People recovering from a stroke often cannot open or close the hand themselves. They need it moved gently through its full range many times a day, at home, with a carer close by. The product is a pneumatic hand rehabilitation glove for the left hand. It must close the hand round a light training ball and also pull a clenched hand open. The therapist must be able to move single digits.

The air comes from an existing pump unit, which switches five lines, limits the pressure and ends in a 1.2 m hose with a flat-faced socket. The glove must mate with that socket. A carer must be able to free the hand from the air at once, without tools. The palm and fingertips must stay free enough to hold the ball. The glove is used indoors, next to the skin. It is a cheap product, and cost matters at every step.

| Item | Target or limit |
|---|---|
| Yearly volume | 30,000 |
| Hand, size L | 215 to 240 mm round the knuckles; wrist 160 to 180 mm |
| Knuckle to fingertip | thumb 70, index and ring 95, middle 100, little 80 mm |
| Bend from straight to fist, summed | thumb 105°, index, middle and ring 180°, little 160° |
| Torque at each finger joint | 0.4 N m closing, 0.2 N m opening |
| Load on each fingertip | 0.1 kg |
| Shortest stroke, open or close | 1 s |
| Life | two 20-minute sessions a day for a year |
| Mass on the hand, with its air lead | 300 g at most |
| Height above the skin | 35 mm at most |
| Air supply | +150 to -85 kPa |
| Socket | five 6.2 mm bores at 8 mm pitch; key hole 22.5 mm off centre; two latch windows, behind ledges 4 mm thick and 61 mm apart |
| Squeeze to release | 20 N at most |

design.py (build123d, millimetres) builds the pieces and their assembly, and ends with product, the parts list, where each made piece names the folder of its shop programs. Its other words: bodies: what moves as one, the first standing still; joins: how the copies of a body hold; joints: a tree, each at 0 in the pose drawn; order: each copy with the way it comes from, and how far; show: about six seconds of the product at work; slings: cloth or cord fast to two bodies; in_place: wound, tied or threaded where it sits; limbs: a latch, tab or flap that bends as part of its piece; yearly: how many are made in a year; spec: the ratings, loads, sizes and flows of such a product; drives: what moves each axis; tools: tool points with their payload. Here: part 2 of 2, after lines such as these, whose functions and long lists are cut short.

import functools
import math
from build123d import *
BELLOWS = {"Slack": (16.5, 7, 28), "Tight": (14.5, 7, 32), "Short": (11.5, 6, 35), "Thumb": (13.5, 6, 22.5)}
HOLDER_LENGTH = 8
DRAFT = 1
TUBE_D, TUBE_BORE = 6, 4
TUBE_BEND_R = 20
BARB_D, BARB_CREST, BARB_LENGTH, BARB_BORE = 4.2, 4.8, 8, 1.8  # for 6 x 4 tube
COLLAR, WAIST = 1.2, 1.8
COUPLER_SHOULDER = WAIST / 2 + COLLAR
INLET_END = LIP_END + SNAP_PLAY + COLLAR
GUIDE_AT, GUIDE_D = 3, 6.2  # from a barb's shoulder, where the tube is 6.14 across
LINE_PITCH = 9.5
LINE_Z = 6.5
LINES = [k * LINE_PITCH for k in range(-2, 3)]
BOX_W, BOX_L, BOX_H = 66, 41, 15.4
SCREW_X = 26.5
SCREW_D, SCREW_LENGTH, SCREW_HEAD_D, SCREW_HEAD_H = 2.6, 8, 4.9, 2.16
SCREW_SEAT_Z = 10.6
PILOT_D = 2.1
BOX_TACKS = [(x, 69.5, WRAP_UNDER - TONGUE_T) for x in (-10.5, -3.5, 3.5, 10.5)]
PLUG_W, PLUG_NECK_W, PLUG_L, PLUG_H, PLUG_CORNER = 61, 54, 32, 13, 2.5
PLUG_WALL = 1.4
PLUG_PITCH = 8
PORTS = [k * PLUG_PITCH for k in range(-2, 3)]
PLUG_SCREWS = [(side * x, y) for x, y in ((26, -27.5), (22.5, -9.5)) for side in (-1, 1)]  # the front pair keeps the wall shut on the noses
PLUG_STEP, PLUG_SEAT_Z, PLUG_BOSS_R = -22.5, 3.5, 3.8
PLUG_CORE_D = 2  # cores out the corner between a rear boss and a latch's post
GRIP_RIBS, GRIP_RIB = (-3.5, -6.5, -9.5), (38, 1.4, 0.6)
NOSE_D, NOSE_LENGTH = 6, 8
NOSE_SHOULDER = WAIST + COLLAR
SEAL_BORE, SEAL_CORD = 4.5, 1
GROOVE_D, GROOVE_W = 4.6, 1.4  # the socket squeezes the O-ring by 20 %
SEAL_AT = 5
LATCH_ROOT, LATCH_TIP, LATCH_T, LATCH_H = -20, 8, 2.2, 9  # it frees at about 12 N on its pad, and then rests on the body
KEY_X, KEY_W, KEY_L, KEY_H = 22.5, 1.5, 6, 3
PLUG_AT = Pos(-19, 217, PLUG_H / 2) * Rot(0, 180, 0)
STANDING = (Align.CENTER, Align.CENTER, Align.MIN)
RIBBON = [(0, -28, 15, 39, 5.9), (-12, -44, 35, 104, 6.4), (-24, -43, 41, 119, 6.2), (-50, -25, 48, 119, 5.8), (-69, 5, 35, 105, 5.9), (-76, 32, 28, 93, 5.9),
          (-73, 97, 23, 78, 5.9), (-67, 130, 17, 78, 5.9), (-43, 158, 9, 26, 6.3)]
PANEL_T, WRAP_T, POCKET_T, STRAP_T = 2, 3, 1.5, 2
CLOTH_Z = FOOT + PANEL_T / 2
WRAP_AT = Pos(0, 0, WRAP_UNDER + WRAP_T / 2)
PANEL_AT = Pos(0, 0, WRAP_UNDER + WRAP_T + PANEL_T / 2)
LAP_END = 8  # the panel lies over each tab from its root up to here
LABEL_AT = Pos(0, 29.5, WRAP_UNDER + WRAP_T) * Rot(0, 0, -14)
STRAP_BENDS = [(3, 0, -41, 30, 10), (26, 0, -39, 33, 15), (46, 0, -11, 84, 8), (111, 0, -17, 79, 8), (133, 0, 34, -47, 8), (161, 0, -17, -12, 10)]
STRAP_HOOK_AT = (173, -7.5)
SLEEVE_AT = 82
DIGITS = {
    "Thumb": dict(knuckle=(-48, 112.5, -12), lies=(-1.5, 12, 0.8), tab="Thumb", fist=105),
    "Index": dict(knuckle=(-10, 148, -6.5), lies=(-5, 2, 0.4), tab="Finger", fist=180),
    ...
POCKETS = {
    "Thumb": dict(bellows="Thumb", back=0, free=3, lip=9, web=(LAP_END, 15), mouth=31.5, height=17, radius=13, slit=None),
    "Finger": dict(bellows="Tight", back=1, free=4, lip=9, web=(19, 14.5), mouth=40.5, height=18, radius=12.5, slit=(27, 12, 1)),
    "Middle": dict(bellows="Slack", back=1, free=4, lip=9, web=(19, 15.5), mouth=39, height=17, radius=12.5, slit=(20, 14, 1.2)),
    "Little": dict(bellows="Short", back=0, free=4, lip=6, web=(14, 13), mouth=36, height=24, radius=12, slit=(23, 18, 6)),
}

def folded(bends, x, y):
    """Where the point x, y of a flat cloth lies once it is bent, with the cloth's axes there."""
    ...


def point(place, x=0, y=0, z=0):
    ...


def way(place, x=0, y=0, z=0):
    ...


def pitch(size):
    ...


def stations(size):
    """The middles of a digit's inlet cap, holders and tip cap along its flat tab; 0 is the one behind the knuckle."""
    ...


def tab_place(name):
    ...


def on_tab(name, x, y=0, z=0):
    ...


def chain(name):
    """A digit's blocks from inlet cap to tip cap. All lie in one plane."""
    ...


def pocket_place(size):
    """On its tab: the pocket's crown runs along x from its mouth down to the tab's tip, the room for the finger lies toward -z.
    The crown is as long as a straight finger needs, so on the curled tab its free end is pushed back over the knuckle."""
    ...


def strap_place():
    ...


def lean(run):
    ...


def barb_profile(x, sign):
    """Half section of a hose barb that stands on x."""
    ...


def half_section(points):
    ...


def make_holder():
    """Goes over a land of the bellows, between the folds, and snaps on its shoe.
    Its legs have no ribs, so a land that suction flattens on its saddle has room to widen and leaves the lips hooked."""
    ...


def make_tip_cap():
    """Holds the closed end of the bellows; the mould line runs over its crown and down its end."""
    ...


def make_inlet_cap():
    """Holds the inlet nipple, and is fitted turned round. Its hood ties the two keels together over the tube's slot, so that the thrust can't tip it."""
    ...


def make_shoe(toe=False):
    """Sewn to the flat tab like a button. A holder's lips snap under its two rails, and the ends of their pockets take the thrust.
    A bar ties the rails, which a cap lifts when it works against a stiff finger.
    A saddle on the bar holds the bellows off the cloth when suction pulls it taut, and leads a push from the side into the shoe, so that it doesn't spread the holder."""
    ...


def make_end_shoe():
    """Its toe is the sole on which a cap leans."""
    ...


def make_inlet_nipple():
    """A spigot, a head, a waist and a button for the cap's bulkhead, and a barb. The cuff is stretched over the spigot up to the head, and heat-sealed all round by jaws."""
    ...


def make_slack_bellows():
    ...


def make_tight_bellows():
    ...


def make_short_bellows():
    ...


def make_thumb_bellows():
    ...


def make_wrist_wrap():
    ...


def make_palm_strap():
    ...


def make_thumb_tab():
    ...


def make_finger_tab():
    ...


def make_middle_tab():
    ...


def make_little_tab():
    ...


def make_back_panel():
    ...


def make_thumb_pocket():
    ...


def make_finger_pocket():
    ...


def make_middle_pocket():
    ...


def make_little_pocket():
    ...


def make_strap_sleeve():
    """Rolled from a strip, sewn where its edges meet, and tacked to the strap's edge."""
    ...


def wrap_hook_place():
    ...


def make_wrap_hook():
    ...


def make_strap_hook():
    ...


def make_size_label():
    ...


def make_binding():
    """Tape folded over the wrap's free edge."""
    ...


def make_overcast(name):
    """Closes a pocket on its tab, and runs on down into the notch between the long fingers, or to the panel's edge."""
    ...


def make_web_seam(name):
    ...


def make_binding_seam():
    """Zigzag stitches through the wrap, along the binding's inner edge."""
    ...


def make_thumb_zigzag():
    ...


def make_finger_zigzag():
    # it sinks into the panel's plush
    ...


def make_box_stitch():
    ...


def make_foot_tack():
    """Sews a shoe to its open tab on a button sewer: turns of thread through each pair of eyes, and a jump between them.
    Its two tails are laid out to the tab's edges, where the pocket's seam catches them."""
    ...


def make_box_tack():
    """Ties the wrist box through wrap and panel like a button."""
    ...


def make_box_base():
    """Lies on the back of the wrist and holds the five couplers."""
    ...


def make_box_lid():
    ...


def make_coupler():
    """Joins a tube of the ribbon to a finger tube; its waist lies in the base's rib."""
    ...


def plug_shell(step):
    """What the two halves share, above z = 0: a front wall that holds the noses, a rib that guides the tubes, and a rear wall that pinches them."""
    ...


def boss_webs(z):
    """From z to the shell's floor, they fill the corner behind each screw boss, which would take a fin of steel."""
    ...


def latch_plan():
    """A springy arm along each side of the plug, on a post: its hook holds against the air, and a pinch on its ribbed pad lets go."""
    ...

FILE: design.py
def make_plug():
    """The half with the grip ribs, the two latches, the screw bosses that locate the cover, and a key that keeps the fingers in order."""
    floor, (length, width, height) = (PLUG_WALL - PLUG_H) / 2, GRIP_RIB
    with BuildPart() as arms:
        extrude(latch_plan(), LATCH_H / 2, taper=DRAFT / 2)
        mirror(about=Plane.XY)
        mirror(about=Plane.YZ)
    with BuildPart() as plug:
        add(plug_shell(LATCH_ROOT).mirror(Plane.XY))
        add(arms.part)
        with Locations((KEY_X, (KEY_L - 1) / 2, -KEY_H / 2)):
            Box(KEY_W, KEY_L + 1, KEY_H)
        with Locations(*[(x, y, floor) for x, y in PLUG_SCREWS[:2]]):
            Cone(PLUG_BOSS_R + 0.1, PLUG_BOSS_R, -floor, align=STANDING)
        add(boss_webs(0).mirror(Plane.XY))
        with Locations(*[(side * ((PLUG_W - PLUG_CORE_D) / 2 - PLUG_WALL), PLUG_STEP - PLUG_WALL, PLUG_WALL - PLUG_H / 2) for side in (-1, 1)]):
            Cone(PLUG_CORE_D / 2 - lean(PLUG_H / 2), PLUG_CORE_D / 2, PLUG_H / 2 - PLUG_WALL, align=STANDING, mode=Mode.SUBTRACT)
        # the front bosses are slim, to clear the outer tubes, and fill the corner between rib and side wall
        x, y = PLUG_SCREWS[-1]
        with BuildSketch() as bosses:
            with Locations((x - SCREW_D - 0.2, y - SCREW_D - 0.2)):
                Rectangle((PLUG_NECK_W - PLUG_WALL) / 2 - x + SCREW_D + 0.2, -NOSE_SHOULDER - GUIDE_AT - y + SCREW_D + 0.2, align=(Align.MIN, Align.MIN))
            fillet(bosses.vertices().group_by(Axis.X)[0].sort_by(Axis.Y)[0], SCREW_D)
            mirror(about=Plane.YZ)
        extrude(amount=floor, taper=-DRAFT)
        with Locations(*PLUG_SCREWS):
            Cone(SCREW_D + 0.1, SCREW_D + 0.05, PLUG_SEAT_Z - PLUG_WALL, align=STANDING)
        with Locations(*[(x, y, PLUG_SEAT_Z - SCREW_LENGTH - 0.5) for x, y in PLUG_SCREWS]):
            Cone(PILOT_D / 2 - lean(SCREW_LENGTH) / 2, PILOT_D / 2 + lean(SCREW_LENGTH) / 2, SCREW_LENGTH, align=STANDING, mode=Mode.SUBTRACT)
        with Locations(*[(x, y, PLUG_SEAT_Z - PLUG_WALL - 0.3) for x, y in PLUG_SCREWS]):
            Cone(PILOT_D / 2, PILOT_D / 2 + 0.3, 0.3, align=STANDING, mode=Mode.SUBTRACT)
        with BuildSketch(Plane.XY.offset(-PLUG_H / 2)):
            with Locations(*[(0, y) for y in GRIP_RIBS]):
                SlotOverall(length, width)
        extrude(amount=-height, taper=15)
    return plug.part


def make_plug_cover():
    """Lies underneath, with the four screws."""
    with BuildPart() as cover:
        add(plug_shell(PLUG_STEP))
        with Locations(*[(x, y, PLUG_SEAT_Z - PLUG_WALL) for x, y in PLUG_SCREWS]):
            Cone(PLUG_BOSS_R, PLUG_BOSS_R + 0.1, PLUG_H / 2 - PLUG_SEAT_Z + 0.5, align=STANDING)
        add(boss_webs(PLUG_SEAT_Z - PLUG_WALL))
        with Locations(*[(x, y, PLUG_SEAT_Z) for x, y in PLUG_SCREWS]):
            Cone(SCREW_HEAD_D / 2 + 0.15, SCREW_HEAD_D / 2 + 0.25, PLUG_H / 2 - PLUG_SEAT_Z, align=STANDING, mode=Mode.SUBTRACT)
            Cylinder(SCREW_D / 2 + 0.15, 3 * PLUG_WALL, mode=Mode.SUBTRACT)
    return cover.part


def make_plug_nose():
    """Takes its tube and its O-ring in the open, and is then laid in the plug, where it floats a little to find its bore."""
    groove = [(SEAL_AT + side * GROOVE_W / 2, d / 2) for side, d in ((-1, NOSE_D), (-1, GROOVE_D), (1, GROOVE_D), (1, NOSE_D))]
    waist = [(-NOSE_SHOULDER, TUBE_D / 2), (-WAIST, TUBE_D / 2), (-WAIST, BARB_D / 2), (0, BARB_D / 2), (0, NOSE_D / 2)]
    bore = [(NOSE_LENGTH, BARB_BORE / 2 + 0.1), (0, BARB_BORE / 2), (-NOSE_SHOULDER - BARB_LENGTH, BARB_BORE / 2 + 0.1)]
    with BuildPart() as nose:
        revolve(half_section([*barb_profile(-NOSE_SHOULDER, -1)[::-1], *waist, *groove, (NOSE_LENGTH - 0.8, NOSE_D / 2), (NOSE_LENGTH, NOSE_D / 2 - 0.5), *bore]), Axis.X)
    return nose.part


def make_seal():
    with BuildPart() as ring:
        Torus((SEAL_BORE + SEAL_CORD) / 2, SEAL_CORD / 2)
    return ring.part


def make_screw():
    with BuildPart() as screw:
        r, head = SCREW_D / 2, SCREW_HEAD_D / 2
        with BuildSketch(Plane.XZ):
            Polygon((0, -SCREW_LENGTH), (0.25, -SCREW_LENGTH), (r, 0.8 * SCREW_D - SCREW_LENGTH), (r, 0), (head, 0), (head, 1.25), (head - 0.8, SCREW_HEAD_H), (0, SCREW_HEAD_H), align=None)
        revolve()
        with BuildSketch(Plane.XY.offset(SCREW_HEAD_H)):
            Rectangle(3, 0.7)
            Rectangle(0.7, 3)
        extrude(amount=-1.3, mode=Mode.SUBTRACT)
    return screw.part


def make_tube(edges):
    path = Wire(edges)
    with BuildPart() as tube:
        with BuildSketch(Plane(path.position_at(0), z_dir=path.tangent_at(0))):
            Circle(TUBE_D / 2)
            Circle(TUBE_BORE / 2, mode=Mode.SUBTRACT)
        sweep(path=path)
    return tube.part


def make_ribbon_tube(k):
    """Tube k of the ribbon, 0 for the thumb's, from its coupler round to the plug."""
    ahead = Vector(0, 1, 0)
    middle = [Vector(0, 0, LINE_Z), *[Vector(*row[:3]) for row in RIBBON], point(PLUG_AT, y=-PLUG_L)]
    run = [0.0]
    for a, b in zip(middle, middle[1:]):
        run.append(run[-1] + (b - a).length)
    course = lambda points: Edge.make_spline(points, [-ahead, ahead], parameters=run, scale=False)
    spine, across = course(middle), [Vector(LINE_PITCH, 0, 0)]
    for spot, (*_, roll, apart) in zip(middle[1:], RIBBON):
        heading = spine.tangent_at(spot)
        across.append(Vector(0, 0, 1).cross(heading).normalized().rotate(Axis((0, 0, 0), heading), roll) * apart)
    points = [p + d * (k - 2) for p, d in zip(middle, across + [Vector(-PLUG_PITCH, 0, 0)])]
    return make_tube([Edge.make_line(points[0] + ahead * (BOX_L / 2 - COUPLER_SHOULDER), points[0]), course(points),
                      Edge.make_line(points[-1], points[-1] + ahead * (PLUG_L - NOSE_SHOULDER))])


def make_finger_tube(k):
    """From coupler k to the inlet cap of its digit."""
    inlet = chain(list(DIGITS)[k])[0]
    leave, seat = Vector(LINES[k], BOX_L + 1 + LINES[-1] - abs(LINES[k]), LINE_Z), point(inlet, -INLET_END)
    reach = point(inlet, -INLET_END - BARB_LENGTH)
    # the outer tubes turn away first, and each levels out behind its barb; in between, two arcs that meet tangentially make the gentlest bends
    out, into = Vector(0, 1, 0), way(inlet, 1)
    level = Vector(into.X, into.Y).normalized()
    low = reach - (into + level).normalized() * TUBE_BEND_R * (into - level).length
    span = low - leave
    along = span.dot(out + level)
    arm = span.dot(span) / (along + math.sqrt(along ** 2 + 2 * (1 - out.dot(level)) * span.dot(span)))
    first = Edge.make_tangent_arc(leave, out, (leave + low + (out - level) * arm) / 2)
    return make_tube([Edge.make_line((LINES[k], BOX_L / 2 + COUPLER_SHOULDER, LINE_Z), leave), first, Edge.make_tangent_arc(first @ 1, first % 1, low),
                      Edge.make_tangent_arc(low, level, reach), Edge.make_line(reach, seat)])


# ---------------------------------------------------------------- Assembly
def on_strap(x, y=0, z=0):
    return strap_place() * folded(STRAP_BENDS, x, y) * Pos(0, 0, z)


def pocket_at(name):
    return tab_place(name) * pocket_place(DIGITS[name]["tab"])


def zigzag_spots(name):
    """Each tab is sewn to the panel at its root and at its knuckle; the thumb's seam straddles the panel's edge."""
    return stations(DIGITS[name]["tab"])[0] - HOLDER_LENGTH / 2 - 1.5, LAP_END - (0 if name == "Thumb" else 2.5)


def block_places(which):
    """Of all digits: the "inlet" ends, turned round, the "middle" stations, or the "tip" ends."""
    turn, part = Rot(0, 0, 180 * (which == "inlet")), {"inlet": slice(0, 1), "middle": slice(1, -1), "tip": slice(-1, None)}[which]
    return [place * turn for name in DIGITS for place in chain(name)[part]]


if __name__ == "__main__":
    holder, tip_cap, inlet_cap = make_holder(), make_tip_cap(), make_inlet_cap()
    nipple, shoe, end_shoe = make_inlet_nipple(), make_shoe(), make_end_shoe()
    slack, tight, short, thumb = make_slack_bellows(), make_tight_bellows(), make_short_bellows(), make_thumb_bellows()
    finger_tab, finger_pocket = make_finger_tab(), make_finger_pocket()
    thumb_zigzag, zigzag, foot_tack, box_tack = make_thumb_zigzag(), make_finger_zigzag(), make_foot_tack(), make_box_tack()
    coupler, nose, seal, screw = make_coupler(), make_plug_nose(), make_seal(), make_screw()
    assembly = Compound(children=[
        PANEL_AT * make_back_panel(),  # Back panel-1
        WRAP_AT * make_wrist_wrap(),  # Wrist wrap-1
        WRAP_AT * make_binding(),  # Binding-1
        WRAP_AT * make_binding_seam(),  # Binding seam-1
        wrap_hook_place() * make_wrap_hook(),  # Wrap hook-1
        LABEL_AT * make_size_label(),  # Size label-1
        strap_place() * make_palm_strap(),  # Palm strap-1
        on_strap(SLEEVE_AT) * make_strap_sleeve(),  # Strap sleeve-1
        on_strap(*STRAP_HOOK_AT, STRAP_T / 2) * make_strap_hook(),  # Strap hook-1
        on_strap(*STRAP_HOOK_AT, -STRAP_T / 2) * make_box_stitch(),  # Box stitch-1
        *[place * inlet_cap for place in block_places("inlet")],  # Inlet cap
        *[place * holder for place in block_places("middle")],  # Holder
        *[place * tip_cap for place in block_places("tip")],  # Tip cap
        *[place * nipple for place in block_places("inlet")],  # Inlet nipple
        *[place * shoe for place in block_places("middle")],  # Shoe
        *[place * end_shoe for pair in zip(block_places("inlet"), block_places("tip")) for place in pair],  # End shoe
        chain("Middle")[0] * slack,  # Slack bellows-1
        *[chain(name)[0] * tight for name in ("Index", "Ring")],  # Tight bellows
        chain("Little")[0] * short,  # Short bellows-1
        chain("Thumb")[0] * thumb,  # Thumb bellows-1
        tab_place("Thumb") * make_thumb_tab(),  # Thumb tab-1
        tab_place("Middle") * make_middle_tab(),  # Middle tab-1
        *[tab_place(name) * finger_tab for name in ("Index", "Ring")],  # Finger tab
        tab_place("Little") * make_little_tab(),  # Little tab-1
        pocket_at("Thumb") * make_thumb_pocket(),  # Thumb pocket-1
        pocket_at("Middle") * make_middle_pocket(),  # Middle pocket-1
        *[pocket_at(name) * finger_pocket for name in ("Index", "Ring")],  # Finger pocket
        pocket_at("Little") * make_little_pocket(),  # Little pocket-1
        tab_place("Thumb") * make_overcast("Thumb"),  # Thumb overcast-1
        tab_place("Middle") * make_overcast("Middle"),  # Middle overcast-1
        tab_place("Index") * make_overcast("Index"),  # Index overcast-1
        tab_place("Ring") * make_overcast("Ring"),  # Ring overcast-1
        tab_place("Little") * make_overcast("Little"),  # Little overcast-1
        *[on_tab("Thumb", x) * thumb_zigzag for x in zigzag_spots("Thumb")],  # Thumb zigzag
        *[on_tab(name, x) * zigzag for name in DIGITS if name != "Thumb" for x in zigzag_spots(name)],  # Finger zigzag
        *[place * foot_tack for name in DIGITS for place in chain(name)],  # Foot tack
        PANEL_AT * make_web_seam("Thumb"),  # Thumb web seam-1
        PANEL_AT * make_web_seam("Little"),  # Little web seam-1
        Location() * make_box_base(),  # Box base-1
        Location() * make_box_lid(),  # Box lid-1
        *[Pos(side * SCREW_X, BOX_L / 2, SCREW_SEAT_Z) * screw for side in (-1, 1)],  # Screw
        *[PLUG_AT * Pos(x, y, PLUG_SEAT_Z) * screw for x, y in PLUG_SCREWS],  # Screw
        *[Pos(spot) * box_tack for spot in BOX_TACKS],  # Box tack
        *[Pos(x, BOX_L / 2, LINE_Z) * Rot(0, 0, 90) * coupler for x in LINES],  # Coupler
        Location() * make_finger_tube(0),  # Thumb tube-1
        Location() * make_finger_tube(1),  # Index tube-1
        Location() * make_finger_tube(2),  # Middle tube-1
        Location() * make_finger_tube(3),  # Ring tube-1
        Location() * make_finger_tube(4),  # Little tube-1
        Location() * make_ribbon_tube(0),  # Thumb line-1
        Location() * make_ribbon_tube(1),  # Index line-1
        Location() * make_ribbon_tube(2),  # Middle line-1
        Location() * make_ribbon_tube(3),  # Ring line-1
        Location() * make_ribbon_tube(4),  # Little line-1
        PLUG_AT * make_plug(),  # Plug-1
        PLUG_AT * make_plug_cover(),  # Plug cover-1
        *[PLUG_AT * Pos(x, 0, 0) * Rot(0, 0, 90) * nose for x in PORTS],  # Plug nose
        *[PLUG_AT * Pos(x, SEAL_AT, 0) * Rot(90, 0, 0) * seal for x in PORTS],  # Seal
    ])


def made(name, material, finish, **more):
    return {name: {"folder": name.lower().replace(" ", "_"), "material": material, "finish": finish, **more}}


BLACK_CLOTH, GREY_CLOTH, BLACK_PLASTIC, BLACK_RUBBER = "#18181b fabric", "#a3a3a3 fabric", "#262628 plastic", "#242426 rubber"
THREAD = {"bought": "polyester sewing thread, stitched", "material": "fabric", "finish": "#c4c4c0 fabric"}
BLACK_THREAD = {**THREAD, "finish": "#303033 fabric"}

pieces = {
    **made("Back panel", "fabric", BLACK_CLOTH), **made("Wrist wrap", "fabric", BLACK_CLOTH),
    **made("Palm strap", "fabric", GREY_CLOTH, inside=BLACK_CLOTH), **made("Strap sleeve", "fabric", GREY_CLOTH),
    **made("Wrap hook", "fabric", BLACK_CLOTH), **made("Strap hook", "fabric", BLACK_CLOTH), **made("Size label", "fabric", "white fabric"),
    **{k: v for size in POCKETS for half in ("tab", "pocket") for k, v in made(f"{size} {half}", "fabric", GREY_CLOTH, inside=BLACK_CLOTH).items()},
    **{k: v for kind in BELLOWS for k, v in made(f"{kind} bellows", "PP", BLACK_RUBBER, flexible=True).items()},
    **{k: v for name in ("Holder", "Tip cap", "Inlet cap", "Shoe", "End shoe") for k, v in made(name, "PA6", BLACK_RUBBER).items()},
    **made("Inlet nipple", "PP", BLACK_PLASTIC),
    **made("Box base", "ABS", BLACK_PLASTIC), **made("Box lid", "ABS", BLACK_PLASTIC), **made("Plug", "ABS", BLACK_PLASTIC), **made("Plug cover", "ABS", BLACK_PLASTIC),
    **made("Coupler", "acetal (POM)", "white plastic"), **made("Plug nose", "acetal (POM)", BLACK_PLASTIC),
    "Binding": {"bought": "ribbed elastic binding tape 18 mm", "material": "fabric", "finish": "#29292b fabric"},
    **{f"{name} overcast": THREAD for name in DIGITS}, "Thumb web seam": THREAD, "Little web seam": THREAD, "Thumb zigzag": THREAD, "Box stitch": THREAD,
    "Finger zigzag": BLACK_THREAD, "Foot tack": BLACK_THREAD, "Box tack": BLACK_THREAD, "Binding seam": BLACK_THREAD,
    **{f"{name} tube": {"bought": "polyurethane air tube 6 x 4", "material": "TPU", "finish": "#29292b plastic", "tube": TUBE_D} for name in DIGITS},
    **{f"{name} line": {"bought": "five-bore polyurethane ribbon tube 6 x 4", "material": "TPU", "finish": "#29292b plastic", "tube": TUBE_D} for name in DIGITS},
    "Screw": {"bought": "TAPPING 2.6x8", "finish": "blackened steel"}, "Seal": {"bought": "ORING 4.5x1"},
}
counts = {}


def next_copy(piece):
    counts[piece] = counts.get(piece, 0) + 1
    return f"{piece}-{counts[piece]}"


def put(copy, direction, travel):
    return {"put": [copy] if isinstance(copy, str) else copy, "from": direction, "travel": travel}


def stitch(*copies):
    # sewn in place with a needle
    return {"put": list(copies), "in_place": "threaded"}


bodies, joins, joints, drives, slings, tools, flows = {"hand": ["Back panel-1"]}, [], [], [], [], [], []
tab_steps, shoe_steps, pocket_steps, actuator_steps, spans = [], [], [], [], {}
for k, (name, digit) in enumerate(DIGITS.items()):
    size, places = digit["tab"], chain(name)
    kind, back, free = (POCKETS[size][key] for key in ("bellows", "back", "free"))
    rest = BELLOWS[kind][2]
    blocks, shoes = ([next_copy(first), *[next_copy(middle) for _ in places[1:-1]], next_copy(last)]
                     for first, middle, last in (("Inlet cap", "Holder", "Tip cap"), ("End shoe", "Shoe", "End shoe")))
    bellows, inlet = next_copy(f"{kind} bellows"), next_copy("Inlet nipple")
    tab, pocket, overcast = next_copy(f"{size} tab"), next_copy(f"{size} pocket"), f"{name} overcast-1"
    zigzags = [next_copy("Thumb zigzag" if name == "Thumb" else "Finger zigzag") for _ in zigzag_spots(name)]
    tacks = [next_copy("Foot tack") for _ in blocks]
    covered = [tack for tack, x in zip(tacks, stations(size)) if x > POCKETS[size]["mouth"]]
    joins.append([bellows, inlet, "weld"])
    joins += [[block, shoe, "snap"] for block, shoe in zip(blocks, shoes)] + [[tack, shoe, "sew"] for tack, shoe in zip(tacks, shoes)]
    joins += [[tack, tab, "sew"] for tack in (*tacks[:back + 1], *tacks[-2:])] + [[tack, pocket, "sew"] for tack in covered]
    joins += [[a, b, "sew"] for a, b in ((tab, pocket), (overcast, tab), (overcast, pocket))] + [[seam, cloth, "sew"] for seam in zigzags for cloth in (tab, "Back panel-1")]
    joins += [[f"{name} tube-1", inlet, "press"], [f"{name} tube-1", f"Coupler-{k + 1}", "press"], [f"{name} line-1", f"Coupler-{k + 1}", "press"],
              [f"{name} line-1", f"Plug nose-{k + 1}", "press"]]
    # All spans of its bellows have one pressure, so they share the fist evenly and arch over the bones; the one on the back of the hand only stretches the cloth
    links = ["hand", *[f"{name.lower()} {link}" for link in ("root", "proximal", *["middle", "distal"][2 - free:])]]
    hinges = [f"{name.lower()} {joint}" for joint in ("knuckle", "first bone", *["middle joint", "end joint"][2 - free:])]
    midway = free - 2  # the link that carries the bellows' weight; the hinges next to it turn with those farther off
    spans[name] = {hinges[0]: (-rest, digit["fist"] / free - rest)}
    for n, hinge in enumerate(hinges):
        axis, station = on_tab(name, (n + 0.5) * pitch(size)), back + n + 1
        bodies[links[n + 1]] = [blocks[station], shoes[station], tacks[station]]
        joints.insert(0, {"name": hinge, "type": "hinge", "on": links[n], "moves": links[n + 1], "at": axis.position, "axis": way(axis, y=-1),
                          "range": spans[name][hinges[0]], "flexes": bellows})
        by, nearest = ([blocks[station - 1], bellows], hinges[midway - 1]) if n < midway else ([bellows, blocks[station]], hinges[midway])
        drives.append({"joint": hinge, "by": by, "rated": 0.2, "peak": 0.4, "speed": 60, **({} if hinge == nearest else {"with": nearest})})
    bodies[links[midway]].append(bellows)
    bodies[links[-2]] += [tab, pocket, overcast]
    slings += [[tab, "hand", links[-1]], *[[cloth, links[-len(covered)], links[-1]] for cloth in (pocket, overcast)]]
    tools.append({"on": blocks[-1], "at": point(places[-1], z=CLOTH_Z), "payload_kg": 0.1})
    flows.append({"of": "air", "bar": 1.6, "in": point(PLUG_AT, PORTS[k], NOSE_LENGTH - 1), "out": point(places[-1], -2), "bore": 1.5})
    steps = [{"put": [inlet]}, put(bellows, way(places[0], 1), 10)]
    behind = (way(places[0], z=-1) + way(places[-1], z=-1)).normalized()
    tab_steps += [put(tab, way(places[back], z=-1), 20), stitch(*zigzags)]
    shoe_steps += [*[put(shoe, way(place, z=-1), 6) for shoe, place in zip(shoes, places)], stitch(*tacks)]
    pocket_steps += [put(pocket, way(pocket_at(name), z=1), 25), stitch(overcast)]
    actuator_steps = [{"group": name, "steps": steps}, put(f"@{name}", behind, 60), *[put(block, way(place, z=-1), 25) for block, place in zip(blocks, places)], *actuator_steps]

joins += [[a, b, "sew"] for a, b in (("Wrist wrap-1", "Back panel-1"), ("Binding-1", "Wrist wrap-1"), ("Wrap hook-1", "Wrist wrap-1"), ("Size label-1", "Wrist wrap-1"),
                                     ("Palm strap-1", "Wrist wrap-1"), ("Strap hook-1", "Palm strap-1"), ("Box stitch-1", "Palm strap-1"), ("Strap sleeve-1", "Palm strap-1"),
                                     ("Binding seam-1", "Binding-1"), ("Binding seam-1", "Wrist wrap-1"))]
EDGE_SEAMS = ["Thumb web seam-1", "Little web seam-1"]
joins += [[seam, "Back panel-1", "sew"] for seam in EDGE_SEAMS]
box_tacks = [next_copy("Box tack") for _ in BOX_TACKS]
joins += [[tack, other, "sew"] for tack in box_tacks for other in ("Box base-1", "Wrist wrap-1", "Back panel-1")]


def latch(name, side):
    inner, outer = side * (PLUG_W / 2 - LATCH_T - 0.8), side * PLUG_W
    return {"name": name, "of": "Plug-1", "box": [[min(inner, outer), LATCH_ROOT + 0.5, -PLUG_H], [max(inner, outer), LATCH_TIP + 1, PLUG_H]],
            "at": point(PLUG_AT, side * (PLUG_W - LATCH_T) / 2, LATCH_ROOT), "axis": way(PLUG_AT, z=side), "range": [0, 4]}


def curled(angle, *names):
    """The knuckles of those digits, or of all, at that angle from rest, as far as they go."""
    return {hinge: min(max(angle, low), high) for name in names or DIGITS for hinge, (low, high) in spans[name].items()}


# Supply: air only, from a pump unit in a cabinet of its own, which limits it to +150 kPa to close and -85 kPa to open. The glove has no electric part.
# Each digit has one line: plug nose, ribbon tube, coupler, finger tube, inlet nipple and one bellows with a closed tip, so its joints move together.
# Worn, the finger in its pocket is the strut that the air works against: it turns 9.5 below the cloth's middle, 23.5 from the bellows' axis, and the knit stretches to suit.
# A bellows has a mean diameter of 17: it pushes with 34 N and pulls with 19 N. With its own stiffness taken off, it closes its share of a fist with 0.32 to 0.45 N m
# and opens it with 0.2 to 0.28 N m when straight. In a worn fist at 150 kPa its back is drawn out to 57 % of its developed length at most, its folds strain
# by 9 to 12 % and none touch; opened, they strain by 5 to 8 %.
# Squeezing the plug's two latches frees it, and vents all five lines.
product = {
    "name": "Pneumatic hand rehabilitation glove",
    "yearly": 30000,
    "pieces": pieces,
    "bodies": bodies,
    "joins": joins,
    "joints": joints,
    "drives": drives,
    "slings": slings,
    "tools": tools,
    "limbs": [latch("left latch", 1), latch("right latch", -1)],
    "order": [
        # the box and the plug are screwed shut on the bench, before any cloth is near; the tubes are bent by hand, pushed on their barbs and laid in with them
        {"put": ["Box base-1"]},
        put([f"Coupler-{k + 1}" for k in range(len(LINES))], [0, 0, -1], 20),
        *[{"put": [f"{name} {part}-1"], "in_place": "threaded"} for part in ("tube", "line") for name in DIGITS],
        put("Box lid-1", [0, 0, -1], 20),
        put(["Screw-1", "Screw-2"], [0, 0, 1], 12),
        put([f"Plug nose-{k + 1}" for k in range(len(PORTS))], [0, 1, 0], 12),
        put([f"Seal-{k + 1}" for k in range(len(PORTS))], [0, 1, 0], 10),
        put("Plug-1", [0, 0, 1], 15),
        put("Plug cover-1", [0, 0, -1], 15),
        put([f"Screw-{k + 3}" for k in range(len(PLUG_SCREWS))], [0, 0, -1], 12),
        {"group": "glove", "steps": [
            # All seams come first, while the cloth lies flat and carries nothing but the low shoes
            {"put": ["Wrist wrap-1"]},
            put("Wrap hook-1", [-1, 0, 0], 70),
            put("Size label-1", [0, -1, 0], 30),
            {"put": ["Binding-1"], "in_place": "wound"},  # folded over the edge as it is sewn
            stitch("Binding seam-1"),
            {"group": "strap", "steps": [
                {"put": ["Strap sleeve-1"]},
                {"put": ["Palm strap-1"], "in_place": "threaded"},
                put("Strap hook-1", way(on_strap(*STRAP_HOOK_AT), z=1), 10),
                stitch("Box stitch-1")]},
            put("@strap", [1, 0, 0.3], 130),
            {"group": "back", "steps": [{"put": ["Back panel-1"]}, *tab_steps, stitch(*EDGE_SEAMS), *shoe_steps, *pocket_steps]},
            put("@back", [0, 1, 0.1], 110),
            # Each bellows is sealed to its nipple and tested for leaks, laid on its shoes, and clipped down
            *actuator_steps]},
        # The finger tubes go on their barbs, and are bent aside while the box is tacked to the finished cloth
        {"put": ["@glove"], "path": [[0, 12, 3], [0, 0, 70]]},
        stitch(*box_tacks),
    ],
    "show": [
        {"move": curled(-90), "seconds": 1.5},
        {"move": curled(90), "seconds": 1.5},
        {"move": curled(-90), "seconds": 1.2},
        {"move": curled(90, "Thumb", "Index"), "seconds": 1.2},
        {"move": curled(0), "seconds": 1},
    ],
    "spec": {"grams": 230, "flows": flows},
}
